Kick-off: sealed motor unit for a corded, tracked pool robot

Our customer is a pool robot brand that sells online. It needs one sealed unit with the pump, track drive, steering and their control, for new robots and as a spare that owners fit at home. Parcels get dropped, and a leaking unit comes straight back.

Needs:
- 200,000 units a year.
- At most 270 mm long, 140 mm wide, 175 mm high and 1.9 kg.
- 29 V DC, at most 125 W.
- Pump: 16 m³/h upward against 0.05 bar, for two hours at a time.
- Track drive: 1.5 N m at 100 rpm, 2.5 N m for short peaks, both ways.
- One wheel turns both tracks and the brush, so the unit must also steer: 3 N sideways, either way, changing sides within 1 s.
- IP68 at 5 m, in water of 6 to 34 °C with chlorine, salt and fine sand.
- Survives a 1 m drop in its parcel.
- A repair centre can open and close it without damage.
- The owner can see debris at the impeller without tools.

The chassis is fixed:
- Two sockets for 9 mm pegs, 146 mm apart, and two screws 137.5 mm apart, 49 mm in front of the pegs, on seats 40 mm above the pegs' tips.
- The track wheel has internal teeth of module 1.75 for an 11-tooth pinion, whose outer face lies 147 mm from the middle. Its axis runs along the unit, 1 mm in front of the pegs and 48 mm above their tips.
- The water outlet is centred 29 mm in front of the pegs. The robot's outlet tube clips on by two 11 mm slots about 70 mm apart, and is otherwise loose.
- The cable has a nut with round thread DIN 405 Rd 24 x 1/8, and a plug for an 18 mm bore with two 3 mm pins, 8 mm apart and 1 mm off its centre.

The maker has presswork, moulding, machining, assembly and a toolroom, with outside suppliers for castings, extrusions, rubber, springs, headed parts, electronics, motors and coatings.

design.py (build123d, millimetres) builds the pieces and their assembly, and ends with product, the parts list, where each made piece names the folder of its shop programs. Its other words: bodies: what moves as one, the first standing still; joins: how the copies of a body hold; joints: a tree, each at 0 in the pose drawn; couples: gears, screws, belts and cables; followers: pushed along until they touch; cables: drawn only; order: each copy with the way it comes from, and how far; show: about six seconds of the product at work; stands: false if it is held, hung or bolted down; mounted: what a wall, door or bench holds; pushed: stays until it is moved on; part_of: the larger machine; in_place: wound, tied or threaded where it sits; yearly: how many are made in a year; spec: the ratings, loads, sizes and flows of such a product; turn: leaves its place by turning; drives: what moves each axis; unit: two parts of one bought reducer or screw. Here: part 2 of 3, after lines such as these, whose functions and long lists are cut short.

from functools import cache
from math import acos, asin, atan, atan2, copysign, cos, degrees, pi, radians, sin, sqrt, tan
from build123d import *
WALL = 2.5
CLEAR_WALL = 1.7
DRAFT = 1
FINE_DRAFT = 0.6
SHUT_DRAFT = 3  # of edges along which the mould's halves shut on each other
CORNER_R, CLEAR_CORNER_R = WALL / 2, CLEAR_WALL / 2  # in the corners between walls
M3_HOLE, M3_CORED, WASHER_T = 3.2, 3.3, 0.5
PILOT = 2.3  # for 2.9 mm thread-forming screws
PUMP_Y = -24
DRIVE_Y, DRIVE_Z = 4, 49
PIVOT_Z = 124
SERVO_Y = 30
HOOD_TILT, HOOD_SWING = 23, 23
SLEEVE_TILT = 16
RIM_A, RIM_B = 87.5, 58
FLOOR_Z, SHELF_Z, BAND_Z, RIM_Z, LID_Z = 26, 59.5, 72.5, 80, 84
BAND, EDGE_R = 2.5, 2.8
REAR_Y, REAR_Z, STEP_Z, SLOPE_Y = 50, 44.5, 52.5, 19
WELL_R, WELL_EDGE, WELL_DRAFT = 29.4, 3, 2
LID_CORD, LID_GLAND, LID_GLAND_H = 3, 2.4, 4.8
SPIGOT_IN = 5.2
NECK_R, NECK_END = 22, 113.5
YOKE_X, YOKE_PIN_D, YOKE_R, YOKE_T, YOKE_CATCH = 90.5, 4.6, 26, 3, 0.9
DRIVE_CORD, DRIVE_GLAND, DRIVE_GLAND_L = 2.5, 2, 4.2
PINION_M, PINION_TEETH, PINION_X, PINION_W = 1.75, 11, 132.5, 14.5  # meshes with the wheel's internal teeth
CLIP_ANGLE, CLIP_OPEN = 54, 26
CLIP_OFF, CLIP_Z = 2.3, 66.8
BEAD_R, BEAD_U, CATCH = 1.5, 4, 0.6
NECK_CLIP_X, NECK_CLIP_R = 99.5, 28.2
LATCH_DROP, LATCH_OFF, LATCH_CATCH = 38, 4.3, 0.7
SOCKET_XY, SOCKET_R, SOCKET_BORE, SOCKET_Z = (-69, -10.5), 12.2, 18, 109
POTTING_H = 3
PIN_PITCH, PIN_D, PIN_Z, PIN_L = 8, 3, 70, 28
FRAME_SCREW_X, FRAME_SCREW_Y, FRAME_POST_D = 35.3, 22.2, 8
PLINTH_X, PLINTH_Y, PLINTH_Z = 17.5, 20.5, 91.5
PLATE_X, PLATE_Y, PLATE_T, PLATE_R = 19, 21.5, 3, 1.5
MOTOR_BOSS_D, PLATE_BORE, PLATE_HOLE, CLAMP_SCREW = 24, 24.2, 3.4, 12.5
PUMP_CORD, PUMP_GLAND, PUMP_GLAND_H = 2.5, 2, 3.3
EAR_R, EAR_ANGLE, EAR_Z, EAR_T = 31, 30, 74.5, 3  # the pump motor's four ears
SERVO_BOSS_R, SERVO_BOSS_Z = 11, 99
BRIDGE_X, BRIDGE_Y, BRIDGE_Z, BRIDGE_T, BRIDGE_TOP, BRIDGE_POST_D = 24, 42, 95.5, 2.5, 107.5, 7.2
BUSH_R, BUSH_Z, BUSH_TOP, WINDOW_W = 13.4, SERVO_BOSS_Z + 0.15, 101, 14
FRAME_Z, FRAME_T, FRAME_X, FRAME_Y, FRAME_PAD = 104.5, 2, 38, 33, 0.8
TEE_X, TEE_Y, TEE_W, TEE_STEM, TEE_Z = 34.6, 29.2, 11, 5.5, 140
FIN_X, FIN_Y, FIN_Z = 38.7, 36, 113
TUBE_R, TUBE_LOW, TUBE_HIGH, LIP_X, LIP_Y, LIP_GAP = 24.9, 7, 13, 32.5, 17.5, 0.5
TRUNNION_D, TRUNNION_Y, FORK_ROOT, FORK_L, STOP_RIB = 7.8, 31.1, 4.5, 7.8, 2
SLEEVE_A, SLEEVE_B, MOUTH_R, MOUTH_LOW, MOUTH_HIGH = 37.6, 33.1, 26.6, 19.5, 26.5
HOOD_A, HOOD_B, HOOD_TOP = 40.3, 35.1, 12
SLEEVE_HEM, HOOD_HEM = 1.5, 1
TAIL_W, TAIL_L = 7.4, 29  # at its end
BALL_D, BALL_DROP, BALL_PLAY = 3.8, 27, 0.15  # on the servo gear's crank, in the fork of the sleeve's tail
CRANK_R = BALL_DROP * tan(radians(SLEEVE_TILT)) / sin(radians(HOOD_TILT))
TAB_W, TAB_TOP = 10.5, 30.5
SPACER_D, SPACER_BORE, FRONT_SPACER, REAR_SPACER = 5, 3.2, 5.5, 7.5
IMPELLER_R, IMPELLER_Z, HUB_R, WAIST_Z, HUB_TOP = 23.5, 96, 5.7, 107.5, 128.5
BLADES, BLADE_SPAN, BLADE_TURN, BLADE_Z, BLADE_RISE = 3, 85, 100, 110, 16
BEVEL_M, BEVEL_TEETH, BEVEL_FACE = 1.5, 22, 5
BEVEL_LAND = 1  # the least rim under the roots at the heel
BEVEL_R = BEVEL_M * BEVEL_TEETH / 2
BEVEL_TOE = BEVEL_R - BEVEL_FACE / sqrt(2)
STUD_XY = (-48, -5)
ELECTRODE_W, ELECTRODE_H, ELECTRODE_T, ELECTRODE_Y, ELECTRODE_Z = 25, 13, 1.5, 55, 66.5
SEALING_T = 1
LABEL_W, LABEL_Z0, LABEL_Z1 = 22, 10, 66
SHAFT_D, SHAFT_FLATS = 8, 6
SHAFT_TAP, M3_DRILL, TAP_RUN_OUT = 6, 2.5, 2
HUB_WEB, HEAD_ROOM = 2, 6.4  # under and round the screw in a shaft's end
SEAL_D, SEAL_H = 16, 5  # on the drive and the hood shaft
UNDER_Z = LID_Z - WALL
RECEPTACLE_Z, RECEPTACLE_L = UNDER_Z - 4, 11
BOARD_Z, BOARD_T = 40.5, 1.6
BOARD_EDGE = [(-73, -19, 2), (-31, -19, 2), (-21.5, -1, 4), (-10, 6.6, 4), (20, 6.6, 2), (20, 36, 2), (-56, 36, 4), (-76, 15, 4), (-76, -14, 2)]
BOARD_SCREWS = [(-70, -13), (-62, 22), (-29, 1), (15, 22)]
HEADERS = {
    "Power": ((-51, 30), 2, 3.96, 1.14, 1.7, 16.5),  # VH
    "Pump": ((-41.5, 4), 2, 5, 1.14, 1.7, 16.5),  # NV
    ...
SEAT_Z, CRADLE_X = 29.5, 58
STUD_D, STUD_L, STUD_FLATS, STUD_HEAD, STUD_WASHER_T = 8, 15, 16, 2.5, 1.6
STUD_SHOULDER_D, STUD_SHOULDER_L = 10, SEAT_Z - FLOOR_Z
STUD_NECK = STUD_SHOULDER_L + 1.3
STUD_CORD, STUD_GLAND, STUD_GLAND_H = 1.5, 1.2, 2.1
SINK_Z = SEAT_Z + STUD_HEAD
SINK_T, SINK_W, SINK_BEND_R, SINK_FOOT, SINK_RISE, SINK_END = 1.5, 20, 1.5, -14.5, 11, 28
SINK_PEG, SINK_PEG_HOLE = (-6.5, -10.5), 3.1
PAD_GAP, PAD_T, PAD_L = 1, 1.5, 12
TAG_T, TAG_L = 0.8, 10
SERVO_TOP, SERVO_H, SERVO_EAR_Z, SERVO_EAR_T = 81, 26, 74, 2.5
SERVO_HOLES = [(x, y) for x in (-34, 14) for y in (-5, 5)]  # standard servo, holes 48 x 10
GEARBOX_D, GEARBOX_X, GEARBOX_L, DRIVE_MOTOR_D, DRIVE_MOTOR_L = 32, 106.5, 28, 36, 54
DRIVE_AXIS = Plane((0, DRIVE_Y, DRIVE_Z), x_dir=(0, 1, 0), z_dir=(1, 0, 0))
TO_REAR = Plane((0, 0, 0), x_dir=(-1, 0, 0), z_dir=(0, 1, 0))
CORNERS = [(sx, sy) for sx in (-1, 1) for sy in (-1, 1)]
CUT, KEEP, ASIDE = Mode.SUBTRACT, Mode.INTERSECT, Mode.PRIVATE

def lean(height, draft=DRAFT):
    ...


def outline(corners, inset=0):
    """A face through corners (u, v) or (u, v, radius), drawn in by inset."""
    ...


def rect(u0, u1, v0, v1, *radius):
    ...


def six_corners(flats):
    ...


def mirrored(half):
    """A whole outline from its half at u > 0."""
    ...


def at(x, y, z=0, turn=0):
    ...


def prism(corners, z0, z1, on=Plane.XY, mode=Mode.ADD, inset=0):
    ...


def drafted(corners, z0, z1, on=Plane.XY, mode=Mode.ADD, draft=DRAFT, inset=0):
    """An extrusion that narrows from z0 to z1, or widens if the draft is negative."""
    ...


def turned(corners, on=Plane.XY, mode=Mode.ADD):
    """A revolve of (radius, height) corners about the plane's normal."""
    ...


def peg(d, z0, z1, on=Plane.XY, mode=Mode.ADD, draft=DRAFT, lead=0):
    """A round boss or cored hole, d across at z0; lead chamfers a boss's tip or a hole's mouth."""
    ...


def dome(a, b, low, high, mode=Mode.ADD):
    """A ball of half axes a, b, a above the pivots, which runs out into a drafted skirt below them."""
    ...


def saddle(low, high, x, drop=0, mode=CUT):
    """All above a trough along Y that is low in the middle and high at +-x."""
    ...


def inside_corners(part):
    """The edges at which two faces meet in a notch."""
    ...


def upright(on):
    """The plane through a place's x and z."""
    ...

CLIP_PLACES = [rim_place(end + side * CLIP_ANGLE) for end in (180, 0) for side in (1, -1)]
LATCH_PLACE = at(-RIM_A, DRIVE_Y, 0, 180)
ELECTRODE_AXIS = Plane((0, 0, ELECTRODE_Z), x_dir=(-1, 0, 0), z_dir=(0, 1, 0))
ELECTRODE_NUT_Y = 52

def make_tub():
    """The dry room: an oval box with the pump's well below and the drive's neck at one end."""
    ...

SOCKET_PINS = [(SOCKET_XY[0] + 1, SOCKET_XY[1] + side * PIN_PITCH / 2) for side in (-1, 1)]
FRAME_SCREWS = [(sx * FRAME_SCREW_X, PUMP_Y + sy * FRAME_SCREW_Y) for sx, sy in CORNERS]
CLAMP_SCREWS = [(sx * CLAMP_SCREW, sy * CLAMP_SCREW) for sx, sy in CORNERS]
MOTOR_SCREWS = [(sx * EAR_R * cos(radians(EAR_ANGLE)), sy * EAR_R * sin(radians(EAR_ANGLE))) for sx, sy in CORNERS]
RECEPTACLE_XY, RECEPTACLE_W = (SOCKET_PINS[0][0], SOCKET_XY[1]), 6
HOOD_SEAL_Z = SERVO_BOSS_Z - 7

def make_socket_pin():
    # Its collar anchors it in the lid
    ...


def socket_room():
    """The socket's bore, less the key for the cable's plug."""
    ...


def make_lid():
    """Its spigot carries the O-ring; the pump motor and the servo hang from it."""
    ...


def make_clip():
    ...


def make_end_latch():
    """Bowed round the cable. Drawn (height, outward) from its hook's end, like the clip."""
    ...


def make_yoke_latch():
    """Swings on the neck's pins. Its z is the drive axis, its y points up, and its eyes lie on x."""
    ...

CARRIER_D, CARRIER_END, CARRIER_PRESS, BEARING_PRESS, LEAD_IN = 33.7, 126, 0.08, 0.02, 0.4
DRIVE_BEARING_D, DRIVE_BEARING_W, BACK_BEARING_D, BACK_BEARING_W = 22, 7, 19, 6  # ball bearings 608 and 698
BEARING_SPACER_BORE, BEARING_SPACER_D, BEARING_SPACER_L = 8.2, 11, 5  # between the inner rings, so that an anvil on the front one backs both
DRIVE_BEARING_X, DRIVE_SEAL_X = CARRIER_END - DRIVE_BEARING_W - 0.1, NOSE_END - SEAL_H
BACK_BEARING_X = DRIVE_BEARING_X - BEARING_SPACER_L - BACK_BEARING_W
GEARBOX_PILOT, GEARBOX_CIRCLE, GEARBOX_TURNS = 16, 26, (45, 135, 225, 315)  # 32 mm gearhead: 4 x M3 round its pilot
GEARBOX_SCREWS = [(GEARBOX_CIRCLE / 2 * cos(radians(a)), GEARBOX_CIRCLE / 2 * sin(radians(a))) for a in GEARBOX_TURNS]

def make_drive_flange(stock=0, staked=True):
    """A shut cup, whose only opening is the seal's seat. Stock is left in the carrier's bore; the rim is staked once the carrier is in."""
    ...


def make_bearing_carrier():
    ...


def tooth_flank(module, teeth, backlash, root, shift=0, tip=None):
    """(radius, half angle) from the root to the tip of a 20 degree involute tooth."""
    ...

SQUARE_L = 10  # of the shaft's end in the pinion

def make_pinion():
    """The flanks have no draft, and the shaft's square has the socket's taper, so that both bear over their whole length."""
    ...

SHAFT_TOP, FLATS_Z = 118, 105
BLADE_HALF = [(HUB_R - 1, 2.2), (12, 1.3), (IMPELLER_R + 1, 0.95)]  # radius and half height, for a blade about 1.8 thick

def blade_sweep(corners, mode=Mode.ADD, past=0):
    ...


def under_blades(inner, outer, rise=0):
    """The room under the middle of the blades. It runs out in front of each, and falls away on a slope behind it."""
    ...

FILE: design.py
@cache
def make_impeller():
    """It pumps upward when it turns anticlockwise, seen from above: about 16 m3/h at 2800 rpm."""
    top, waist, floor = HUB_TOP - IMPELLER_Z, WAIST_Z - IMPELLER_Z, SHAFT_TOP - IMPELLER_Z
    with BuildPart() as root:  # under the blades the hub's draft runs the other way
        add(under_blades(HUB_R - 1.2, HUB_R + 1, 0.2))
        peg(2 * HUB_R + 0.04, waist, top, mode=KEEP, draft=-DRAFT)
    with BuildPart() as blade:
        blade_sweep(BLADE_HALF + [(r, -h) for r, h in reversed(BLADE_HALF)])
        peg(2 * IMPELLER_R, 0, top + 1, mode=KEEP, draft=0)
    with BuildPart() as impeller:
        turned([(0, 0), (HUB_R - lean(waist), 0), (HUB_R, waist), (HUB_R - lean(top - waist), top, 0.3), (0, top)])
        add(root.part)
        with PolarLocations(0, BLADES, BLADE_TURN):
            add(blade.part)
        with BuildPart(mode=ASIDE) as bore:
            peg(SHAFT_D + 0.04, floor, 0, draft=-FINE_DRAFT)
            for side in (-1, 1):
                drafted(rect(-6, 6, side * (SHAFT_FLATS / 2 + 0.02), side * 6), floor, FLATS_Z - IMPELLER_Z + 0.5, mode=CUT, draft=FINE_DRAFT)
        add(bore.part, mode=CUT)
        peg(HEAD_ROOM + 0.2, top, floor + HUB_WEB, mode=CUT)
        peg(M3_CORED, floor + HUB_WEB, floor, mode=CUT)
    return impeller.part


@cache
def make_clamp_plate():
    """Shuts the pump O-ring's gland, and leaves the motor's boss in the water that cools it."""
    with BuildPart() as plate:
        with BuildSketch():
            RectangleRounded(2 * PLATE_X, 2 * PLATE_Y, PLATE_R)
            Circle(PLATE_BORE / 2, mode=CUT)
            with Locations(*CLAMP_SCREWS):
                Circle(PLATE_HOLE / 2, mode=CUT)
        extrude(amount=PLATE_T)
    return plate.part


# Jet hood: these pieces have their origin where the pivots' axis crosses the pump axis


FRAME_BASE = FRAME_Z - PIVOT_Z
PIVOT_SIDES = [TO_REAR, Plane.XZ]


def frame_bore(mode):
    return turned([(0, FRAME_BASE - 1), (TUBE_R + 2, FRAME_BASE - 1), (TUBE_R + 2, FRAME_BASE), (TUBE_R + 0.35, FRAME_BASE, 1.6), (TUBE_R, TUBE_HIGH + 2), (0, TUBE_HIGH + 2)], mode=mode)


def trunnion_hole(on, mode):
    return peg(PILOT + 0.3, TRUNNION_Y, TUBE_R - 1, on, mode, FINE_DRAFT, 0.3)


def pivot_hole(on, reach, mode):
    """The running fit of the sleeve or the hood on a spacer."""
    return peg(SPACER_D + 0.2, TRUNNION_Y - 1, reach, on, mode, -FINE_DRAFT)


def lip_underside(mode=CUT):
    """All above the underside of the tube's lip, which rises a little to the front and the rear."""
    r = (LIP_X**2 + (TUBE_HIGH - TUBE_LOW) ** 2) / (2 * (TUBE_HIGH - TUBE_LOW))
    circles = [Plane.XZ.offset(y) * Pos(0, TUBE_LOW - CLEAR_WALL + r + lean(abs(y) - LIP_Y, FINE_DRAFT)) * Face(Wire.make_circle(r)) for y in (-50, -LIP_Y, LIP_Y, 50)]
    return loft(circles, ruled=True, mode=mode)


@cache
def make_frame():
    top, tube = FRAME_BASE + FRAME_T, TUBE_R + CLEAR_WALL
    quarter = lambda notch: [(FRAME_X, 15.5, 2), (FRAME_X + 3.3, 18.5, 3), (FRAME_X + 3.3, 29.5, 3), (TEE_X + 2.5, FRAME_Y + 2.5, 1), (TEE_X - 2.5, FRAME_Y + 2.5, 1), (TEE_X - 4.5, FRAME_Y, 2),
                             (notch + 6.5, FRAME_Y, 3), (notch, tube + 0.6, 6)]
    half = [(x, -y, r) for x, y, r in reversed(quarter(4.5))] + quarter(7)
    with BuildPart() as lip:
        dome(SLEEVE_A - CLEAR_WALL - LIP_GAP, SLEEVE_B - CLEAR_WALL - LIP_GAP, 1, TUBE_HIGH + 4)
        lip_underside(KEEP)
    with BuildPart() as plan:
        drafted(mirrored(half), FRAME_BASE, top + 2)
        prism(rect(-50, 50, -50, 50), top + 2, TEE_Z - PIVOT_Z + 1)
    tee = mirrored([(1.1, TEE_STEM), (1.1, 1.1, CLEAR_CORNER_R), (TEE_W / 2, 1.1), (TEE_W / 2, -1.1)])
    tees = [at(sx * TEE_X, sy * TEE_Y, 0, 90 - sy * 90) for sx, sy in CORNERS]
    with BuildPart() as frame:
        # Base, and the tube round the impeller, with a lip all round that follows the sleeve's ball and keeps the jet from leaking back
        turned([(0, FRAME_BASE), (60, FRAME_BASE), (60, top - 0.2), (tube + 0.35, top + 0.5, CLEAR_CORNER_R), (tube, TUBE_HIGH + 2), (0, TUBE_HIGH + 2)])
        add(lip.part)
        saddle(TUBE_LOW, TUBE_HIGH, LIP_X)
        fillet(inside_corners(frame.part), CLEAR_CORNER_R)
        for on in tees:
            drafted(tee, top - 1, TEE_Z - PIVOT_Z, on, draft=FINE_DRAFT)
        fillet(inside_corners(frame.part), CLEAR_CORNER_R)
        add(plan.part, mode=KEEP)
        for on, (sx, sy) in zip(tees, CORNERS):
            drafted(rect(-1.8, 1.8, 3, TEE_STEM + 0.6), top - 1, top + 6, on)
            screw = at(sx * FRAME_SCREW_X, sy * FRAME_SCREW_Y)
            peg(9, top - 1, top + FRAME_PAD, screw)
            peg(M3_CORED, top + 1, FRAME_BASE, screw, CUT)
        # Fin in front of the post at the drive end
        drafted(rect(FIN_X - 0.8, FIN_X + 0.8, -FIN_Y, -TEE_Y), FRAME_BASE, FIN_Z - PIVOT_Z)
        # Trunnions, the front one over the rib that stops the sleeve
        for side in (-1, 1):
            outward = Plane((0, 0, 0), (1, 0, 0), (0, side, 0))
            peg(TRUNNION_D + 0.1, TUBE_R + 0.8, TRUNNION_Y, outward, draft=FINE_DRAFT, lead=0.5)
            trunnion_hole(outward, CUT)
        drafted(rect(-STOP_RIB / 2, STOP_RIB / 2, -FORK_ROOT - 0.8, -FORK_L - 1.5), TUBE_R + 0.8, SLEEVE_B - 0.2, Plane.XZ, draft=FINE_DRAFT)
        frame_bore(CUT)
    return frame.part


TAIL_FOOT_Y, TAIL_FOOT_H, TAIL_SLOT_L = 36.6, 6.1, 4.5


def sleeve_hem(reach=50):
    """What lies under the sleeve's lower edge: a fork on the stop rib in front, and a long forked tail at the rear."""
    slot, gap, side = FORK_L * tan(radians(SLEEVE_TILT + 1.5)) + STOP_RIB / 2, BALL_D / 2 + BALL_PLAY, TAIL_W / 2
    fork = [(slot - 0.1, -FORK_ROOT, 0.4), (slot, -FORK_L), (slot + 3.2, -FORK_L, 1)]
    tail = [(gap - 0.02, TAIL_SLOT_L - TAIL_L, 1), (gap + 0.02, 0.7 - TAIL_L), (gap + 0.35, -TAIL_L), (side, -TAIL_L), (side + lean(TAIL_L - FORK_L, SHUT_DRAFT), -FORK_L, 12)]
    with BuildPart(mode=ASIDE) as under:
        for edge, y in ((fork, reach), (tail, -reach)):
            prism(mirrored([*edge, (9, SLEEVE_HEM, 5), (reach, SLEEVE_HEM), (reach, -reach)]), 0, y, Plane.XZ)
    return under.part


@cache
def make_sleeve():
    with BuildPart() as sleeve:
        dome(SLEEVE_A, SLEEVE_B, -TAIL_L - 1, 28)
        turned([(0, 10), (MOUTH_R + 2.3, 10), (MOUTH_R + 2.1, 29), (0, 29)])
        drafted(rect(-TAIL_W, TAIL_W, SLEEVE_B - 1, TAIL_FOOT_Y), -TAIL_L - 0.5, TAIL_FOOT_H - TAIL_L)
        # Two nubs hold the hood within half a tooth of its place, so that its gear meshes in one way only
        reach = (HOOD_A - CLEAR_WALL) * cos(asin(HOOD_TOP / (HOOD_A - CLEAR_WALL)) + radians(HOOD_SWING - SLEEVE_TILT + 1))
        drafted(rect(-reach, reach, -1, 1), HOOD_TOP + 1, HOOD_TOP + 9)
        dome(SLEEVE_A - CLEAR_WALL, SLEEVE_B - CLEAR_WALL, -TAIL_L - 2, 27, CUT)
        peg(2 * MOUTH_R + 0.2, 30, 5, mode=CUT, draft=FINE_DRAFT)
        saddle(MOUTH_LOW, MOUTH_HIGH, MOUTH_R + 2)
        drafted(rect(SLEEVE_A - 0.25, SLEEVE_A + 2, -9, 9), 0, 9, mode=CUT, draft=-DRAFT)  # a flat for the gate
        add(sleeve_hem(), mode=CUT)
        for on in PIVOT_SIDES:
            pivot_hole(on, HOOD_B, CUT)
    return sleeve.part


def hood_hem(reach=50):
    """What lies under the hood's lower edge (x, z), which dips round each pivot."""
    return mirrored([(9, -6.5, 12), (21, HOOD_HEM, 25), (reach, HOOD_HEM), (reach, -20)])


GEAR_Y = HOOD_B + 0.3
GEAR_KEY_W, GEAR_KEY_H, GEAR_KEY_R, GEAR_KEY_L = 17, 8, 1.5, 1.8


@cache
def make_hood():
    with BuildPart() as hood:
        dome(HOOD_A, HOOD_B, -8, HOOD_TOP)
        for side in (-1, 1):
            # Snap tabs for the outlet tube of the host
            tab = [(HOOD_B - 2.2, 7.5), (HOOD_B + 0.1, 7.5), (HOOD_B - 0.1, TAB_TOP - 7), (HOOD_B + 1.2, TAB_TOP - 6.8), (HOOD_B + 1.1, TAB_TOP - 4.5), (HOOD_B - 0.6, TAB_TOP), (HOOD_B - 1.9, TAB_TOP)]
            with BuildPart(mode=ASIDE) as arm:
                prism([(side * y, z) for y, z in tab], -TAB_W, TAB_W, Plane.YZ)
                drafted(rect(-TAB_W / 2, TAB_W / 2, -45, 45), 0, TAB_TOP + 1, mode=KEEP, draft=FINE_DRAFT)
            add(arm.part)
        peg(11, HOOD_B - 2, TRUNNION_Y + FRONT_SPACER - 0.2, Plane.XZ, lead=0.2)
        peg(14, HOOD_B - 2, GEAR_Y, TO_REAR)
        drafted(rect(-GEAR_KEY_W / 2, GEAR_KEY_W / 2, -GEAR_KEY_H / 2, GEAR_KEY_H / 2, GEAR_KEY_R), HOOD_B - 2, GEAR_Y + GEAR_KEY_L, TO_REAR, draft=FINE_DRAFT)
        for side in (-1, 1):
            drafted(rect(side * 4.2, side * (GEAR_KEY_W / 2 - 1.5), 1.5 - GEAR_KEY_H / 2, GEAR_KEY_H / 2 - 1.5, 0.8), GEAR_Y + GEAR_KEY_L, HOOD_B - 0.3, TO_REAR, CUT)
        dome(HOOD_A - CLEAR_WALL, HOOD_B - CLEAR_WALL, -9, HOOD_TOP, CUT)
        prism(hood_hem(), -50, 50, Plane.XZ, CUT)
        for on in PIVOT_SIDES:
            pivot_hole(on, TRUNNION_Y + REAR_SPACER, CUT)
    return hood.part


def bevel_tooth(turn):
    """A straight tooth of the mitre pair, about z with the apex at the origin and the heel's pitch circle BEVEL_R below it."""
    cone, virtual = BEVEL_R * sqrt(2), BEVEL_TEETH * sqrt(2)
    flank = [(r * sin(a), r * cos(a) - cone) for r, a in tooth_flank(BEVEL_M, virtual, 0.15, 1.25 * BEVEL_M)]
    form = mirrored([(flank[0][0], -2.4), *flank])
    sections = []
    for size in (1.2, 1 - (BEVEL_FACE + 2) / cone):
        heel = Plane((size * BEVEL_R, 0, -size * BEVEL_R), x_dir=(0, 1, 0), z_dir=(1, 0, -1))
        sections.append(Rot(0, 0, turn) * (heel * outline([(u * size, v * size) for u, v in form])))
    return loft(sections, ruled=True, mode=ASIDE)


def bevel_sector(teeth, back):
    """A toothed sector centred on +x, on a rim that reaches back to z = back."""
    step, toe, heel = 360 / BEVEL_TEETH, BEVEL_TOE, BEVEL_R + 0.6
    root = tan(radians(45) + atan(1.25 * BEVEL_M / (BEVEL_R * sqrt(2))))
    half, foot = radians(step * teeth / 2), min(heel + 0.5, -(back + BEVEL_LAND) / root)  # the root cone ends at foot, beyond the mate's tips
    with BuildPart() as sector:
        turned([(toe - 1, back), (heel + 1, back), (heel + 1, -foot * root), (foot, -foot * root), (toe - 1, -(toe - 1) * root)])
        add([bevel_tooth(step * (k - (teeth - 1) / 2)) for k in range(teeth)])
        turned([(toe - 0.1, back), (heel + 0.1, back), (heel - 0.05, -8), (toe + 0.1, -8)], mode=KEEP)
        drafted([(0, 0), (30 * cos(half), -30 * sin(half)), (30, 0), (30 * cos(half), 30 * sin(half))], back, -8, mode=KEEP)
    return sector.part


APEX_Y = SERVO_Y - PUMP_Y
HOOD_GEAR_BACK, HOOD_GEAR_RIM, HUB_RIBS = GEAR_Y - APEX_Y, 1.5, (57, 117)
HOOD_SHAFT_TOP, HOOD_FLATS_Z, GEAR_WEB = 106, 101.5, 1.6
SERVO_GEAR_BACK = HOOD_FLATS_Z - PIVOT_Z


@cache
def make_hood_gear():
    """Its origin is the apex of the pair; z runs along the pivots toward the rear, and x points down."""
    back, web = HOOD_GEAR_BACK, TRUNNION_Y + REAR_SPACER - 0.2 - APEX_Y
    with BuildPart() as gear:
        add(bevel_sector(5, back - HOOD_GEAR_RIM))
        peg(20, back, back + 4.5, lead=0.5)
        drafted([(0, 0), (10.6, -9.1), (13.7, -3.5), (13.7, 3.5), (10.6, 9.1)], back, back + 2)
        for turn in HUB_RIBS:
            drafted(rect(9, 11.3, -0.8, 0.8), back, back + 4, at(0, 0, 0, turn))
        peg(13, back + 4.5, web, mode=CUT)
        peg(SPACER_D + 0.25, web, back, mode=CUT)
        drafted(rect(-GEAR_KEY_H / 2, GEAR_KEY_H / 2, -GEAR_KEY_W / 2, GEAR_KEY_W / 2, GEAR_KEY_R), back, back + GEAR_KEY_L + 0.05, mode=CUT, inset=-0.03)
    return gear.part


FINGER_W, FINGER_R, STOP_R = 4, 17, 15
CRANK_W, CRANK_NECK = 5, 2.4


def over_ball(mode):
    """The room that the mould needs to reach the top of the crank's ball."""
    plan, flare = rect(BEVEL_R + 0.4, CRANK_R + BALL_D, -CRANK_W / 2 - 0.1, CRANK_W / 2 + 0.1), lean(BALL_DROP + SERVO_GEAR_BACK, SHUT_DRAFT)
    levels = [(-BALL_DROP, 0), (SERVO_GEAR_BACK, flare), (0, flare + lean(SERVO_GEAR_BACK, FINE_DRAFT))]
    return loft([Plane.XY.offset(z) * outline(plan, -out) for z, out in levels], ruled=True, mode=mode)


@cache
def make_servo_gear():
    """Its origin is the apex of the pair; z runs up the servo shaft, and x points at the hood."""
    back, floor = SERVO_GEAR_BACK, HOOD_SHAFT_TOP - PIVOT_Z
    with BuildPart() as gear:
        add(bevel_sector(6, back))
        peg(13, back, floor + GEAR_WEB, lead=0.5)
        drafted([(0, 0), (9.2, -10.4), (13.5, -4), (13.5, 4), (9.2, 10.4)], back, back + 2.2)
        drafted(mirrored([(FINGER_W / 2, FINGER_R, 0.5), (FINGER_W / 2, STOP_R - 2.5, 3), (4.5, 4)]), back, back + 3, at(0, 0, 0, 90))
        # The crank reaches down past the bush; its ball swings the sleeve 16 degrees for the hood's 23
        drafted(rect(BUSH_R + 0.5, BEVEL_R + 0.5, -CRANK_W / 2, CRANK_W / 2), back + 0.05, -BALL_DROP - CRANK_NECK / 2 - 0.3)
        over_ball(CUT)
        peg(CRANK_NECK, BEVEL_R - 1, CRANK_R, Plane.YZ.shift_origin((0, 0, -BALL_DROP)), draft=0)
        with Locations((CRANK_R, 0, -BALL_DROP)):
            Sphere(BALL_D / 2)
        with BuildPart(mode=ASIDE) as socket:
            peg(SHAFT_D + 0.15, back, floor, draft=FINE_DRAFT)
            prism(rect(-8, 8, -SHAFT_FLATS / 2 - 0.04, SHAFT_FLATS / 2 + 0.04), -50, 0, mode=KEEP)
        add(socket.part, mode=CUT)
        peg(M3_CORED, floor + GEAR_WEB, floor, mode=CUT)
    return gear.part


def bridge_hollow():
    """The room for the servo boss under the bridge's bush, open to the rear."""
    with BuildPart() as hollow:
        peg(2 * SERVO_BOSS_R + 0.7, BRIDGE_Z - 1, BUSH_Z)
        drafted(rect(-WINDOW_W / 2, WINDOW_W / 2, 5, 60), BRIDGE_Z - 1, BUSH_Z, draft=SHUT_DRAFT)
    return hollow.part


@cache
def make_bridge():
    """The hood shaft's upper bush, which keeps its seal in, and the two walls that stop the hood. Its origin is on that shaft."""
    top, foot = BRIDGE_Z + BRIDGE_T, BRIDGE_Y - SERVO_Y
    swing = radians(HOOD_SWING + 1)
    stop = lambda r: (r * sin(swing) + FINGER_W / 2 * cos(swing), r * cos(swing) - FINGER_W / 2 * sin(swing))
    with BuildPart() as bridge:
        drafted(mirrored([(8.5, -9.5), (15, -19, 2), (23, -19, 6), (23, 5, 2), (BRIDGE_X + 5.5, foot - 5, 3), (BRIDGE_X + 5.5, foot + 5, 4.5)]), BRIDGE_Z, top)
        peg(2 * BUSH_R, BRIDGE_Z, BUSH_TOP, lead=0.4)
        for side in (-1, 1):
            wall = [stop(STOP_R - 2), stop(STOP_R + 1.5), (22.5, 4.5, 6), (22.5, -11), (20.3, -11), (20.3, 3.2, 4)]
            drafted([(side * c[0], *c[1:]) for c in wall], top - 0.5, BRIDGE_TOP, draft=FINE_DRAFT)
            screw = at(side * BRIDGE_X, foot)
            peg(10.4, BRIDGE_Z + 0.5, BRIDGE_Z - 6.5, screw)
            peg(BRIDGE_POST_D + 0.4, BRIDGE_Z - 6.5, BRIDGE_Z, screw, CUT, FINE_DRAFT, 0.3)
            peg(M3_CORED, top, BRIDGE_Z, screw, CUT)
        add(bridge_hollow(), mode=CUT)
        # The spigot that centres it in the seal's seat
        r, tip = SEAL_D / 2, HOOD_SEAL_Z + SEAL_H + 0.15
        turned([(r - 1.4, tip), (r - 0.4, tip), (r, tip + 0.4), (r + 0.02, BUSH_Z), (r - 1.5, BUSH_Z)])
        peg(SHAFT_D + 0.2, BUSH_Z, BUSH_TOP, mode=CUT, draft=0, lead=0.3)
    return bridge.part


SPLINE_TEETH, SPLINE_D, SPLINE_ROOT, SPLINE_PLAY = 25, 5.9, 5.4, 0.06  # the 25T output of a standard servo
HOOD_SHAFT_Z, COUPLING_D, COUPLING_L, SOCKET_DEPTH = SERVO_TOP + 2.8, 11, 5.5, 4


def spline(play):
    return [((d + play) / 2 * cos(a), (d + play) / 2 * sin(a)) for k in range(SPLINE_TEETH)
            for d, a in ((SPLINE_D, 2 * pi * k / SPLINE_TEETH), (SPLINE_ROOT, 2 * pi * (k + 0.5) / SPLINE_TEETH))]


HOOD_SHAFT_L, HOOD_FLATS_AT = HOOD_SHAFT_TOP - HOOD_SHAFT_Z, HOOD_FLATS_Z - HOOD_SHAFT_Z


def tapped_end(top):
    """A blind M3 hole down from a shaft's end."""
    floor = top - SHAFT_TAP - TAP_RUN_OUT
    turned([(0, top), (1.5, top), (1.5, top - SHAFT_TAP), (M3_DRILL / 2, top - SHAFT_TAP), (M3_DRILL / 2, floor), (0, floor - 0.75)], mode=CUT)


def hood_shaft_profile(stock=0):
    """Stock is left on the shank, where the seal's track is ground."""
    top, r, hub = HOOD_SHAFT_L, SHAFT_D / 2 + stock, COUPLING_D / 2
    return [(0, 0), (hub - 0.3, 0), (hub, 0.3), (hub, COUPLING_L - 0.3), (hub - 0.3, COUPLING_L), (r, COUPLING_L), (r, top - 1), (r - 0.5, top), (0, top)]


@cache
def make_hood_shaft():
    # Carries the servo's turn through the lid's seal
    with BuildPart() as shaft:
        turned(hood_shaft_profile())
        prism(spline(SPLINE_PLAY), 0, SOCKET_DEPTH, mode=CUT)
        for side in (-1, 1):
            prism(rect(-6, 6, side * SHAFT_FLATS / 2, side * 6), HOOD_FLATS_AT, HOOD_SHAFT_L, mode=CUT)
        tapped_end(HOOD_SHAFT_L)
    return shaft.part


# Electrics in the tub


SINK_TOP = BOARD_Z - PAD_GAP - SINK_Z


def stud_profile(shank=STUD_D):
    """The thread is rolled onto a thinner shank."""
    r, corner, end = STUD_SHOULDER_D / 2, STUD_FLATS / sqrt(3), -STUD_SHOULDER_L
    return [(0, -STUD_L), (shank / 2 - 0.6, -STUD_L), (shank / 2, 0.6 - STUD_L), (shank / 2, -STUD_NECK), (STUD_D / 2, 0.7 - STUD_NECK), (STUD_D / 2, end), (r - 0.2, end), (r, end + 0.3), (r, 0),
            (corner, 0), (corner, STUD_HEAD - 0.3), (corner - 0.5, STUD_HEAD), (0, STUD_HEAD)]


@cache
def make_stud():
    # Its shoulder carries the O-ring and takes the nut's force off the tub; its head is tapped blind for the heat bridge
    with BuildPart() as stud:
        turned(stud_profile())
        prism(six_corners(STUD_FLATS), -STUD_L, STUD_HEAD, mode=KEEP)
        tapped_end(STUD_HEAD)
    return stud.part


@cache
def make_heat_bridge():
    # Leads the heat of the pump's switch and diode to the stud, on which its origin lies, and so to the water
    inner, outer = SINK_BEND_R, SINK_BEND_R + SINK_T
    with BuildPart() as bridge:
        prism([(SINK_FOOT, 0), (SINK_RISE + SINK_T, 0, outer), (SINK_RISE + SINK_T, SINK_TOP - SINK_T, inner), (SINK_END, SINK_TOP - SINK_T), (SINK_END, SINK_TOP),
               (SINK_RISE, SINK_TOP, outer), (SINK_RISE, SINK_T, inner), (SINK_FOOT, SINK_T)], -SINK_W / 2, SINK_W / 2, Plane.YZ)
        Hole(M3_HOLE / 2)
        with Locations(SINK_PEG):
            Hole(SINK_PEG_HOLE / 2)
    return bridge.part


def electrode_edge():
    top = BAND_Z - ELECTRODE_Z - 0.5
    return [(-ELECTRODE_W / 2, top - ELECTRODE_H, 3), (ELECTRODE_W / 2, top - ELECTRODE_H, 3), (ELECTRODE_W / 2, top, 0.8), (-ELECTRODE_W / 2, top, 0.8)]


@cache
def make_rear_plate():
    # Wired as the electrode that tells the board that it is in water
    with BuildPart() as plate:
        prism(electrode_edge(), 0, ELECTRODE_T)
        Hole(M3_HOLE / 2)
    return plate.part


@cache
def make_board():
    # The bare control board
    with BuildPart() as board:
        prism(BOARD_EDGE, 0, BOARD_T)
        with Locations(*BOARD_SCREWS):
            Hole(M3_HOLE / 2)
        for place, pins, pitch, _, hole, _ in HEADERS.values():
            with Locations(place), GridLocations(pitch, 0, pins, 1):
                Hole(hole / 2)
    return board.part


# Bought parts


def make_screw(d, length, head, point):
    """A pan head screw with a cross recess."""
    r = d / 2
    with BuildPart() as screw:
        turned([(0, -length), (0.3 if point else r - 0.35, -length), (r, -length + (0.8 * d if point else 0.35)), (r, 0), (head / 2, 0), (head / 2, 2.4, 1.2), (0, 2.4)])
        for turn in (0, 90):
            prism([(-1.5, 2.5), (-0.5, 0.8), (0.5, 0.8), (1.5, 2.5)], -0.35, 0.35, upright(at(0, 0, 0, turn)), CUT)
    return screw.part


def make_cap_screw(length):
    """An M3 screw with a hexagon socket."""
    with BuildPart() as screw:
        turned([(0, -length), (1.15, -length), (1.5, 0.35 - length), (1.5, 0), (2.75, 0), (2.75, 3, 0.3), (0, 3)])
        prism(six_corners(2.5), 1.3, 3, mode=CUT)
    return screw.part


def hexagon(flats, height):
    with BuildPart() as body:
        prism(six_corners(flats), 0, height)
        turned([(0, 0), (flats / 2, 0), (flats * 0.6, flats * 0.08), (flats * 0.6, height - flats * 0.08), (flats / 2, height), (0, height)], mode=KEEP)
    return body.part


def make_lock_nut(d, flats, body, height):
    with BuildPart() as nut:
        add(hexagon(flats, body))
        turned([(0, body), (flats * 0.47, body), (flats * 0.47, height, (height - body) / 2), (0, height)])
        Hole(d / 2)
    return nut.part


def make_ring(bore, outside, height):
    with BuildPart() as ring:
        turned(rect(bore / 2, outside / 2, 0, height))
    return ring.part


def make_o_ring(bore, cord):
    with BuildPart() as ring:
        Torus((bore + cord) / 2, cord / 2)
    return ring.part


def make_lid_ring():
    """A round O-ring as it lies in the oval gland."""
    inset = SPIGOT_IN - LID_GLAND / 2
    with BuildPart() as ring:
        for start, side in ((0, 1), (180, -1)):
            path = Edge.make_ellipse(RIM_A - inset, RIM_B - inset, start_angle=start, end_angle=start + 180)
            sweep(Face(Wire.make_circle(LID_CORD / 2, Plane(path @ 0, z_dir=path % 0))), path)
    return ring.part


def make_lip_seal(outside, height):
    """A twin-lip shaft seal for the 8 mm shafts, open toward the water at its top."""
    r, shaft = outside / 2 + 0.1, SHAFT_D / 2
    with BuildPart() as seal:
        turned([(shaft - 0.1, 0), (r - 0.4, 0), (r, 0.6), (r, height), (r - 1.2, height), (r - 1.2, 1.5), (shaft + 1.5, 1.5), (shaft + 1.5, height - 0.8), (shaft + 0.4, height - 0.8),
                (shaft - 0.15, height - 1.8), (shaft + 0.6, 1.6), (shaft - 0.1, 0.4)])
    return seal.part


SHIELD_L, CAN_END, CAP_END, MOTOR_END, BRUSH_Z = 10, -58, -69, -76, -62.5
CAN_R, CAN_WALL, MAGNET_R = 25, 3.5, 17.2  # the steel can is the yoke of two ferrite magnets
PUMP_SEAL_D, PUMP_SEAL_H = 19, 7
ROTOR_TAP, HOLDER_H, TOP_BEARING_Z, LOW_BEARING_Z = 9, 8, -8, -73.5
MOTOR_BOSS_L = PLINTH_Z + PLATE_T - UNDER_Z
SHIELD_R, SHIELD_CHAMFER = 26, 1  # the chamfer clears the radius inside the lid's spigot


def make_pump_shield():
    """Only its ears bear on the lid, and only the end of its boss is wet."""
    ear, face, r, seal = EAR_Z - UNDER_Z, -0.3, MOTOR_BOSS_D / 2, PUMP_SEAL_D / 2
    with BuildPart() as shield:
        turned([(11, -SHIELD_L), (SHIELD_R, -SHIELD_L), (SHIELD_R, face - SHIELD_CHAMFER), (SHIELD_R - SHIELD_CHAMFER, face), (r, face), (r, MOTOR_BOSS_L - 1), (r - 0.5, MOTOR_BOSS_L),
                (seal + 0.4, MOTOR_BOSS_L), (seal, MOTOR_BOSS_L - 0.6), (seal, MOTOR_BOSS_L - PUMP_SEAL_H), (7, MOTOR_BOSS_L - PUMP_SEAL_H), (7, -1), (11, -1)])
        for x, y in MOTOR_SCREWS:
            prism([(-7, -3.3), (3.3, -3.3, 3.3), (3.3, 3.3, 3.3), (-7, 3.3)], ear - EAR_T, ear, at(x, y, 0, degrees(atan2(y, x))))
            peg(M3_HOLE, ear, ear - EAR_T, at(x, y), CUT, 0)
    return shield.part


def make_pump_can():
    with BuildPart() as can:
        turned(rect(MAGNET_R, CAN_R - CAN_WALL, CAN_END + 6, -SHIELD_L - 4))
        prism(rect(-6, 6, -30, 30), CAN_END, 0, mode=CUT)
        turned(rect(CAN_R - CAN_WALL, CAN_R, CAN_END, -SHIELD_L))
    return can.part


def make_pump_cap():
    with BuildPart() as cap:
        turned([(22.5, CAN_END), (CAN_R, CAN_END), (CAN_R, CAP_END, 2), (12, CAP_END), (12, MOTOR_END, 1.5), (0, MOTOR_END), (0, MOTOR_END + 1.5), (7, MOTOR_END + 1.5), (7, LOW_BEARING_Z), (9.5, LOW_BEARING_Z),
                (9.5, CAP_END + 2.5), (22.5, CAP_END + 2.5)])
        for side in (-1, 1):
            prism(rect(-3.5, 3.5, BRUSH_Z - HOLDER_H / 2, BRUSH_Z + HOLDER_H / 2), side * 9.6, side * 35.5, Plane.YZ)
            prism(rect(-2, 2, BRUSH_Z - 2.5, BRUSH_Z + 2.5), side * 9, side * 33, Plane.YZ, CUT)
    return cap.part


def make_pump_brush():
    with BuildPart() as brush:
        prism(rect(-2, 2, -2.5, 2.5), 7.05, 21, Plane.YZ)
        turned(rect(1.2, 1.8, 21, 33), Plane.YZ)
    return brush.part

def make_pump_armature():
    top, r = SHAFT_TOP - UNDER_Z, SHAFT_D / 2
    with BuildPart() as rotor:
        turned([(0, MOTOR_END + 2), (3, MOTOR_END + 2), (3, CAP_END + 1.5), (r, CAP_END + 1.5), (r, -66), (7, -66), (7, -57), (14.5, -56, 4), (14.5, -50), (16.7, -50), (16.7, -17), (14.5, -17), (14.5, -11, 4), (5, -11),
                (5, TOP_BEARING_Z), (r, TOP_BEARING_Z), (r, top - 1), (r - 0.5, top), (1.5, top), (1.5, top - ROTOR_TAP), (0, top - ROTOR_TAP)])
        with PolarLocations(16, 12), Locations((0, 0, -33.5)):
            Box(3, 2, 33, mode=CUT)
        for side in (-1, 1):
            prism(rect(-6, 6, side * SHAFT_FLATS / 2, side * 6), FLATS_Z - UNDER_Z, top, mode=CUT)
    return rotor.part


MOTOR_X = GEARBOX_X - GEARBOX_L
TAIL_X = MOTOR_X - DRIVE_MOTOR_L
DRIVE_RATIO, GEARBOX_TAP, OUTPUT_END = 51, 6.5, PINION_X + SQUARE_L
TERMINALS, TERMINAL_L = [(5.7, 12.7), (12.7, 5.7)], 5


def make_gearbox():
    """Its last stage floats: the carrier's two bearings take the pinion's force."""
    pilot, bore = GEARBOX_PILOT / 2 - 0.03, SHAFT_D / 2 + 0.1
    with BuildPart() as box:
        turned([(5, MOTOR_X), (GEARBOX_D / 2, MOTOR_X), (GEARBOX_D / 2, GEARBOX_X - 0.5), (GEARBOX_D / 2 - 0.5, GEARBOX_X), (pilot, GEARBOX_X), (pilot, BACK_BEARING_X - 0.6), (pilot - 0.3, BACK_BEARING_X - 0.3),
                (bore, BACK_BEARING_X - 0.3), (bore, GEARBOX_X - 7), (13.5, GEARBOX_X - 7), (13.5, MOTOR_X + 3), (5, MOTOR_X + 3)])
        for x, y in GEARBOX_SCREWS:
            peg(3, GEARBOX_X, GEARBOX_X - GEARBOX_TAP, at(x, y), CUT, 0)
    return box.part


def make_drive_motor():
    r = DRIVE_MOTOR_D / 2
    with BuildPart() as motor:
        turned([(0, TAIL_X - 3), (6.5, TAIL_X - 3, 1), (6.5, TAIL_X), (r, TAIL_X, 1), (r, MOTOR_X, 1), (1.62, MOTOR_X), (1.62, MOTOR_X - 3), (r - 1.2, MOTOR_X - 3), (r - 1.2, MOTOR_X - 7), (12.8, MOTOR_X - 7),
                (12.8, TAIL_X + 14), (r - 1.2, TAIL_X + 14), (r - 1.2, TAIL_X + 3), (1.62, TAIL_X + 3), (1.62, TAIL_X - 2), (0, TAIL_X - 2)])
        for x, y in TERMINALS:
            prism(rect(-1.4, 1.4, -0.3, 0.3), TAIL_X - TERMINAL_L, TAIL_X + 1, at(x, y, 0, -45))
    return motor.part


def make_drive_armature():
    with BuildPart() as rotor:
        turned([(0, TAIL_X - 1.8), (1.59, TAIL_X - 1.8), (1.59, TAIL_X + 3.2), (4.2, TAIL_X + 3.2), (4.2, TAIL_X + 11), (10, TAIL_X + 11, 3), (10, TAIL_X + 16), (12.3, TAIL_X + 16), (12.3, MOTOR_X - 9), (10, MOTOR_X - 9),
                (10, MOTOR_X - 4.5, 3), (3, MOTOR_X - 4.5), (3, MOTOR_X - 3.2), (1.59, MOTOR_X - 3.2), (1.59, MOTOR_X + 3.5), (3.5, MOTOR_X + 3.5), (3.5, MOTOR_X + 9), (0, MOTOR_X + 9)])
    return rotor.part


def make_drive_output():
    end, r = OUTPUT_END, SHAFT_D / 2
    with BuildPart() as output:
        turned([(0, MOTOR_X + 9.5), (4, MOTOR_X + 9.5), (4, MOTOR_X + 3.5), (13, MOTOR_X + 3.5), (13, GEARBOX_X - 7.1), (r, GEARBOX_X - 7.1), (r, end - 1), (r - 0.5, end), (0, end)])
        for turn in range(0, 360, 90):
            drafted(rect(-6, 6, SHAFT_FLATS / 2, 6), end, PINION_X - 0.5, at(0, 0, 0, turn), CUT, FINE_DRAFT)
        tapped_end(end)
    return output.part


def make_servo_case():
    ear = SERVO_EAR_Z - SERVO_TOP
    with BuildPart() as case:
        prism(rect(-30, 10, -10, 10, 1.5), -SERVO_H, 0)
        prism(rect(-37.5, 17.5, -9, 9, 1.5), ear - SERVO_EAR_T, ear)
        peg(13, 0, 2.5, draft=0, lead=0.5)
        peg(SPLINE_D + 0.1, 2.5, -8, mode=CUT, draft=0)
        for x, y in SERVO_HOLES:
            peg(3.3, ear, ear - SERVO_EAR_T, at(x, y), CUT, 0)
    return case.part


def make_servo_output():
    with BuildPart() as output:
        peg(SPLINE_D, -7.9, 2.6, draft=0)
        prism(spline(0), 2.6, 6.5)
    return output.part


CONTACT_GRIP = 0.09
SHROUDS = {"Drive": (7.4, 5.8, 7), "Signal": (7.9, 4.5, 6), "Water": (4.5, 3.5, 4.5)}  # length, width and height


def posts(name, z0, z1, mode=Mode.ADD):
    """A header's posts, or the contacts that grip them."""
    _, pins, pitch, size, *_ = HEADERS[name]
    half = (size - CONTACT_GRIP * (mode == CUT)) / 2
    for k in range(pins):
        prism(rect(-half, half, -half, half), z0, z1, at(pitch * (k - (pins - 1) / 2), 0), mode)


def make_header(name):
    """A shroud with its key slot, or a wafer with the wall on which the plug latches."""
    with BuildPart() as header:
        if name in SHROUDS:
            length, width, height = SHROUDS[name]
            prism(rect(-length / 2, length / 2, -width / 2, width / 2), 0, height)
            prism(rect(-length / 2, length / 2, -width / 2, width / 2), 2, height, mode=CUT, inset=0.55)
            prism(rect(-0.9, 0.9, 0, width), 2, height, mode=CUT)
            posts(name, -3.4, height - 0.6)
        else:
            half = HEADERS[name][2] / 2 + 1.95
            prism(rect(-half, half, -4.8, 2), 0, 3.2)
            prism(rect(1.2 - half, half - 1.2, 2, 3.7), 0, 9.4)
            posts(name, -3.7, 10.9)
    return header.part


def make_plug(name):
    top = HEADERS[name][-1]
    with BuildPart() as plug:
        if name in SHROUDS:
            length, width, height = SHROUDS[name]
            prism(rect(-length / 2, length / 2, -width / 2, width / 2), 2, top, inset=0.6)
            prism(rect(-0.8, 0.8, 0, width / 2 + 0.3), 3, top)
            posts(name, 2, height, CUT)
        else:
            half = HEADERS[name][2] / 2 + 1.95
            prism([(-4.8, 3.2), (1.95, 3.2), (1.95, 11), (3.75, 11), (3.75, 6), (5.7, 6), (5.7, 15), (4.5, 15), (4.5, 12.5), (1.95, 12.5), (1.95, top), (-4.8, top)], -half, half, Plane.YZ)
            posts(name, 3.2, 12, CUT)
    return plug.part


def make_pin_clip():
    """The two-way receptacle on the inner ends of the socket's pins, with its key rib."""
    with BuildPart() as clip:
        prism(rect(-RECEPTACLE_W / 2, RECEPTACLE_W / 2, -7.5, 7.5, 1), -RECEPTACLE_L, 0)
        prism(rect(0, RECEPTACLE_W / 2 + 2, -1, 1), -RECEPTACLE_L, 0)
        for side in (-1, 1):
            peg(PIN_D - CONTACT_GRIP, 0, -8.5, at(0, side * PIN_PITCH / 2), CUT, 0)
    return clip.part


def make_potting():
    """The resin that seals the pins in the socket's floor."""
    with BuildPart() as resin:
        add(socket_room())
        prism(rect(-100, 0, -50, 50), LID_Z, LID_Z + POTTING_H, mode=KEEP)
        for place in SOCKET_PINS:
            peg(PIN_D, LID_Z, SOCKET_Z, at(*place), CUT, 0)
    return resin.part


def make_tag():
    """A crimped ring terminal."""
    with BuildPart() as tag:
        peg(6, 0, TAG_T, draft=0)
        prism(rect(0, TAG_L, -1.5, 1.5), 0, TAG_T)
        peg(3, TAG_L - 5, TAG_L, Plane((0, 0, 1.5), (0, 1, 0), (1, 0, 0)), draft=0)
        Hole(M3_HOLE / 2)
    return tag.part


def make_thermal_pad():
    with BuildPart() as pad:
        prism(rect(-SINK_W / 2, SINK_W / 2, -PAD_L, 0), 0, PAD_T)
    return pad.part


def make_desiccant():
    with BuildPart() as pouch:
        prism(rect(-15, 15, -8, 8), 0, 6.5)
        fillet(pouch.edges(), 2.5)
        prism(rect(-18, 18, -7, 7), 3, 3.5)
    return pouch.part


def make_label():
    """The blank film of the type label, as it lies on the well."""
    def slice_at(z):
        r = WELL_R + lean(z, WELL_DRAFT) + 0.01
        wall = -(RIM_B - BAND) * sqrt(1 - (LABEL_W / 2 / (RIM_A - BAND)) ** 2)
        side = PUMP_Y - sqrt(r**2 - (LABEL_W / 2) ** 2)
        side += (wall - side) * min(max((z - SHELF_Z + 7) / 8, 0), 1)
        arcs = [[(-LABEL_W / 2, side - t, z), (0, PUMP_Y - r - t, z), (LABEL_W / 2, side - t, z)] for t in (0, 0.2)]
        return Face(Wire([*(Edge.make_three_point_arc(*arc) for arc in arcs), *(Edge.make_line(arcs[0][k], arcs[1][k]) for k in (0, 2))]))

    with BuildPart() as label:
        loft([slice_at(z) for z in (LABEL_Z0, SHELF_Z - 7, SHELF_Z + 1, LABEL_Z1)], ruled=True)
        prism(rect(-LABEL_W / 2 + 0.1, LABEL_W / 2 - 0.1, LABEL_Z0 + 0.1, LABEL_Z1 - 0.1, 1.5), 40, 60, Plane.XZ, KEEP)
    return label.part


if __name__ == "__main__":
    pivots, drive, rear = Pos(0, PUMP_Y, PIVOT_Z), DRIVE_AXIS.location, ELECTRODE_AXIS.location
    hood, motor, stud = pivots * Rot(0, HOOD_TILT, 0), Pos(0, PUMP_Y, UNDER_Z), Pos(*STUD_XY)
    servo, over = Pos(0, SERVO_Y) * Rot(0, 0, -90 - HOOD_TILT), Rot(180, 0, 0)
    front_pivot, rear_pivot = pivots * Plane.XZ.location * Pos(0, 0, TRUNNION_Y), pivots * TO_REAR.location * Pos(0, 0, TRUNNION_Y)
    slope = degrees(atan2(REAR_Z - FLOOR_Z, REAR_Y - SLOPE_Y))
    on_rim = lambda on, drop=0: Plane(on.from_local_coords((CLIP_OFF, 0, CLIP_Z - drop)), (0, 0, 1), on.y_dir).location
    on_board = lambda places: [Pos(x, y, BOARD_Z + BOARD_T) for x, y in places]
    clip, screw, washer = make_clip(), make_screw(2.9, 9.5, 5.5, True), make_ring(M3_HOLE, 7, WASHER_T)
    gearbox_screw, shaft_screw, brush = make_screw(3, 25, 5.6, False), make_screw(3, 6, 5.6, False), make_pump_brush()
    plugged = {name: Pos(*header[0], BOARD_Z + BOARD_T) for name, header in HEADERS.items()}
    seal, tag = make_lip_seal(SEAL_D, SEAL_H), make_tag()
    assembly = Compound(children=[
        Location() * make_tub(),  # Tub-1
        Location() * make_lid(),  # Lid-1
        Pos(0, 0, RIM_Z - LID_GLAND_H / 2) * make_lid_ring(),  # Lid O-ring-1
        *[Pos(x, y, PIN_Z) * make_socket_pin() for x, y in SOCKET_PINS],  # Socket pin
        Location() * make_potting(),  # Potting-1
        Pos(*RECEPTACLE_XY, RECEPTACLE_Z) * make_pin_clip(),  # Pin receptacle-1
        *[on_rim(place) * clip for place in CLIP_PLACES],  # Clip
        *[Plane((NECK_CLIP_X, DRIVE_Y, DRIVE_Z + side * NECK_CLIP_R), (1, 0, 0), (0, -side, 0)).location * clip for side in (-1, 1)],  # Clip
        on_rim(LATCH_PLACE, LATCH_DROP) * make_end_latch(),  # End latch-1
        drive * Pos(0, 0, YOKE_X) * make_yoke_latch(),  # Yoke latch-1
        Location() * make_label(),  # Label-1
        drive * make_drive_flange(),  # Drive flange-1
        drive * Pos(0, 0, NECK_END - DRIVE_GLAND_L / 2) * make_o_ring(38, DRIVE_CORD),  # Drive O-ring-1
        drive * make_gearbox(),  # Drive gearbox-1
        drive * make_drive_motor(),  # Drive motor-1
        drive * make_drive_armature(),  # Drive armature-1
        drive * make_drive_output(),  # Drive output-1
        drive * make_bearing_carrier(),  # Bearing carrier-1
        drive * Pos(0, 0, DRIVE_BEARING_X) * make_ring(12.6, DRIVE_BEARING_D, DRIVE_BEARING_W),  # Drive bearing outer-1
        drive * Pos(0, 0, DRIVE_BEARING_X) * make_ring(SHAFT_D, 12.5, DRIVE_BEARING_W),  # Drive bearing inner-1
        drive * Pos(0, 0, BACK_BEARING_X) * make_ring(11.6, BACK_BEARING_D, BACK_BEARING_W),  # Back bearing outer-1
        drive * Pos(0, 0, BACK_BEARING_X) * make_ring(SHAFT_D, 11.5, BACK_BEARING_W),  # Back bearing inner-1
        drive * Pos(0, 0, BACK_BEARING_X + BACK_BEARING_W) * make_ring(BEARING_SPACER_BORE, BEARING_SPACER_D, BEARING_SPACER_L),  # Bearing spacer-1
        *[drive * Pos(x, y, CARRIER_END) * gearbox_screw for x, y in GEARBOX_SCREWS],  # Gearbox screw
        drive * Pos(0, 0, DRIVE_SEAL_X) * seal,  # Drive seal-1
        drive * Pos(0, 0, PINION_X) * make_pinion(),  # Pinion-1
        drive * Pos(0, 0, OUTPUT_END + HUB_WEB) * shaft_screw,  # Pinion screw-1
        motor * make_pump_shield(),  # Pump shield-1
        motor * make_pump_can(),  # Pump can-1
        motor * make_pump_cap(),  # Pump end cap-1
        motor * make_pump_armature(),  # Pump armature-1
        *[motor * Rot(0, 0, turn) * Pos(0, 0, BRUSH_Z) * brush for turn in (0, 180)],  # Pump brush
        motor * Pos(0, 0, TOP_BEARING_Z) * make_ring(8.04, 22, 7),  # Pump top bearing-1
        motor * Pos(0, 0, LOW_BEARING_Z) * make_ring(6.04, 19, 6),  # Pump bottom bearing-1
        motor * Pos(0, 0, MOTOR_BOSS_L - PUMP_SEAL_H) * make_lip_seal(PUMP_SEAL_D, PUMP_SEAL_H),  # Pump seal-1
        *[Pos(x, PUMP_Y + y, EAR_Z - EAR_T) * over * screw for x, y in MOTOR_SCREWS],  # Motor screw
        Pos(0, PUMP_Y, PLINTH_Z - PUMP_GLAND_H + PUMP_CORD / 2) * make_o_ring(MOTOR_BOSS_D, PUMP_CORD),  # Pump O-ring-1
        Pos(0, PUMP_Y, PLINTH_Z) * make_clamp_plate(),  # Clamp plate-1
        *[Pos(x, PUMP_Y + y, PLINTH_Z + PLATE_T) * screw for x, y in CLAMP_SCREWS],  # Clamp screw
        Pos(0, PUMP_Y, IMPELLER_Z) * make_impeller(),  # Impeller-1
        Pos(0, PUMP_Y, SHAFT_TOP + HUB_WEB) * shaft_screw,  # Impeller screw-1
        Pos(0, SERVO_Y, SERVO_TOP) * make_servo_case(),  # Servo case-1
        servo * Pos(0, 0, SERVO_TOP) * make_servo_output(),  # Servo output-1
        *[Pos(x, SERVO_Y + y, SERVO_EAR_Z - SERVO_EAR_T) * over * screw for x, y in SERVO_HOLES],  # Servo screw
        servo * Pos(0, 0, HOOD_SHAFT_Z) * make_hood_shaft(),  # Hood shaft-1
        Pos(0, SERVO_Y, HOOD_SEAL_Z) * seal,  # Hood seal-1
        servo * Pos(0, 0, PIVOT_Z) * make_servo_gear(),  # Servo gear-1
        servo * Pos(0, 0, HOOD_SHAFT_TOP + GEAR_WEB) * shaft_screw,  # Gear screw-1
        Pos(0, SERVO_Y, 0) * make_bridge(),  # Gear bridge-1
        *[Pos(side * BRIDGE_X, BRIDGE_Y, BRIDGE_Z + BRIDGE_T) * screw for side in (-1, 1)],  # Bridge screw
        pivots * make_frame(),  # Frame-1
        *[Pos(x, y, FRAME_Z + FRAME_T + FRAME_PAD) * screw for x, y in FRAME_SCREWS],  # Frame screw
        pivots * Rot(0, SLEEVE_TILT, 0) * make_sleeve(),  # Sleeve-1
        hood * make_hood(),  # Hood-1
        hood * Plane((0, APEX_Y, 0), (0, 0, -1), (0, 1, 0)).location * make_hood_gear(),  # Hood gear-1
        front_pivot * make_ring(SPACER_BORE, SPACER_D, FRONT_SPACER),  # Front spacer-1
        rear_pivot * make_ring(SPACER_BORE, SPACER_D, REAR_SPACER),  # Rear spacer-1
        *[place * washer for place in (front_pivot * Pos(0, 0, FRONT_SPACER), rear_pivot * Pos(0, 0, REAR_SPACER))],  # Pivot washer
        front_pivot * Pos(0, 0, FRONT_SPACER + WASHER_T) * make_screw(3, 12, 5.6, True),  # Front pivot screw-1
        rear_pivot * Pos(0, 0, REAR_SPACER + WASHER_T) * make_screw(3, 14, 5.6, True),  # Rear pivot screw-1
        stud * Pos(0, 0, SEAT_Z - STUD_GLAND_H / 2) * make_o_ring(STUD_SHOULDER_D, STUD_CORD),  # Stud O-ring-1
        stud * Pos(0, 0, SEAT_Z) * make_stud(),  # Stud-1
        stud * Pos(0, 0, SINK_Z) * make_heat_bridge(),  # Heat bridge-1
        stud * Pos(0, SINK_END, SINK_Z + SINK_TOP) * make_thermal_pad(),  # Thermal pad-1
        stud * Pos(0, 0, SINK_Z + SINK_T) * Rot(0, 0, 180) * tag,  # Stud terminal-1
        stud * Pos(0, 0, SINK_Z + SINK_T + TAG_T) * shaft_screw,  # Stud screw-1
        stud * Pos(0, 0, FLOOR_Z) * over * make_ring(8.4, 15, STUD_WASHER_T),  # Stud washer-1
        stud * Pos(0, 0, FLOOR_Z - STUD_WASHER_T) * over * make_lock_nut(STUD_D, 13, 6.8, 9.2),  # Stud nut-1
        rear * Pos(0, 0, ELECTRODE_Y) * make_rear_plate(),  # Rear plate-1
        rear * Pos(0, 0, ELECTRODE_Y - 0.39) * make_o_ring(3, 1),  # Plate O-ring-1
        rear * Pos(0, 0, ELECTRODE_Y + ELECTRODE_T) * make_ring(3.6, 7.5, SEALING_T),  # Sealing washer-1
        rear * Pos(0, 0, ELECTRODE_Y + ELECTRODE_T + SEALING_T) * make_cap_screw(12),  # Plate screw-1
        rear * Pos(0, 0, ELECTRODE_NUT_Y - 0.1) * over * tag,  # Plate terminal-1
        rear * Pos(0, 0, ELECTRODE_NUT_Y - 0.1 - TAG_T) * over * make_lock_nut(3, 5.5, 2.4, 4),  # Plate nut-1
        Pos(36, SLOPE_Y, FLOOR_Z) * Rot(slope, 0, 0) * Pos(0, 17, WALL) * make_desiccant(),  # Desiccant-1
        Pos(0, 0, BOARD_Z) * make_board(),  # Board-1
        *[place * screw for place in on_board(BOARD_SCREWS)],  # Board screw
        plugged["Power"] * make_header("Power"),  # Power header-1
        plugged["Power"] * make_plug("Power"),  # Power plug-1
        plugged["Pump"] * make_header("Pump"),  # Pump header-1
        plugged["Pump"] * make_plug("Pump"),  # Pump plug-1
        plugged["Drive"] * make_header("Drive"),  # Drive header-1
        plugged["Drive"] * make_plug("Drive"),  # Drive plug-1
        plugged["Signal"] * make_header("Signal"),  # Signal header-1
        plugged["Signal"] * make_plug("Signal"),  # Signal plug-1
        plugged["Water"] * make_header("Water"),  # Water header-1
        plugged["Water"] * make_plug("Water"),  # Water plug-1
    ])


def copies(name, count):
    return [f"{name}-{k + 1}" for k in range(count)]


def made(folder, material, finish, **more):
    return {"folder": folder, "material": material, "finish": finish, **more}


def bought(name, material, finish, grams, **more):
    return {"bought": name, "material": material, "finish": finish, "grams": grams, **more}


def stainless(name):
    return {"bought": name, "material": "stainless steel 316", "finish": "stainless steel"}


def tapped(x, y, z0, z1):
    return {"male": False, "d": 3, "pitch": 0.5, "from": [x, y, z0], "to": [x, y, z1]}


def put(names, way, travel, **more):
    return {"put": [names] if isinstance(names, str) else names, "from": list(way), "travel": travel, **more}


def lead(d, colour, *corners):
    """A lead that runs straight from corner to corner, and takes each in a bend of a little over three diameters."""
    points = [Vector(corner) for corner in corners]
    ways = [(b - a).normalized() for a, b in zip(points, points[1:])]
    through = [(points[0], ways[0])]
    for corner, before, after in zip(points[1:], ways, ways[1:]):
        run = 3.15 * d * tan(radians(before.get_angle(after)) / 2)
        through += [(corner - before * run, before), (corner + after * run, after)]
    through.append((points[-1], ways[-1]))
    return {"d": d, "finish": f"{colour} plastic", "through": [["housing", list(point), list(way)] for point, way in through]}


def into_plug(name, pin, z):
    """The last two corners of a lead that comes down from z into a plug; pin counts from the plug's middle."""
    (x, y), _, pitch, *_, height = HEADERS[name]
    return (x + pin * pitch, y, z), (x + pin * pitch, y, BOARD_Z + BOARD_T + height)


def swung_in(name, on, drop=0):
    """A clip or latch is hooked under its bead and swung shut."""
    bead = on.from_local_coords((CLIP_OFF - BEAD_R, 0, CLIP_Z + BEAD_U - drop))
    return {"put": [name], "turn": {"at": list(bead), "axis": list(on.y_dir), "angle": CLIP_OPEN}, "path": [[0, 0, -2], list(on.x_dir * 15 - Vector(0, 0, 2))]}


def neck_clip_in(name, side):
    bead = [NECK_CLIP_X + BEAD_U, DRIVE_Y, DRIVE_Z + side * (NECK_CLIP_R - BEAD_R)]
    return {"put": [name], "turn": {"at": bead, "axis": [0, -side, 0], "angle": CLIP_OPEN}, "path": [[-2, 0, 0], [-2, 0, side * 15]]}


UP, DOWN, RIGHT, LEFT, REAR, FRONT = (0, 0, 1), (0, 0, -1), (1, 0, 0), (-1, 0, 0), (0, 1, 0), (0, -1, 0)
BLACK, WHITE, ACETAL, HOUSING, STEEL = "#1c1c1e plastic", "white plastic", "acetal (POM)", "ABS", "stainless steel 316"
FILLED_PP, EXTRUSION = "PP-GF30", "aluminium 6063-T6"
PUMP_MOTOR = "brushed DC motor 50 x 76, 29 V 60 W 2800 rpm, can wall 3.5, class F winding, self-resetting thermal protector 100 C, ball bearings 608 and 626, coated front shield with four ears, hard-chromed seal track"
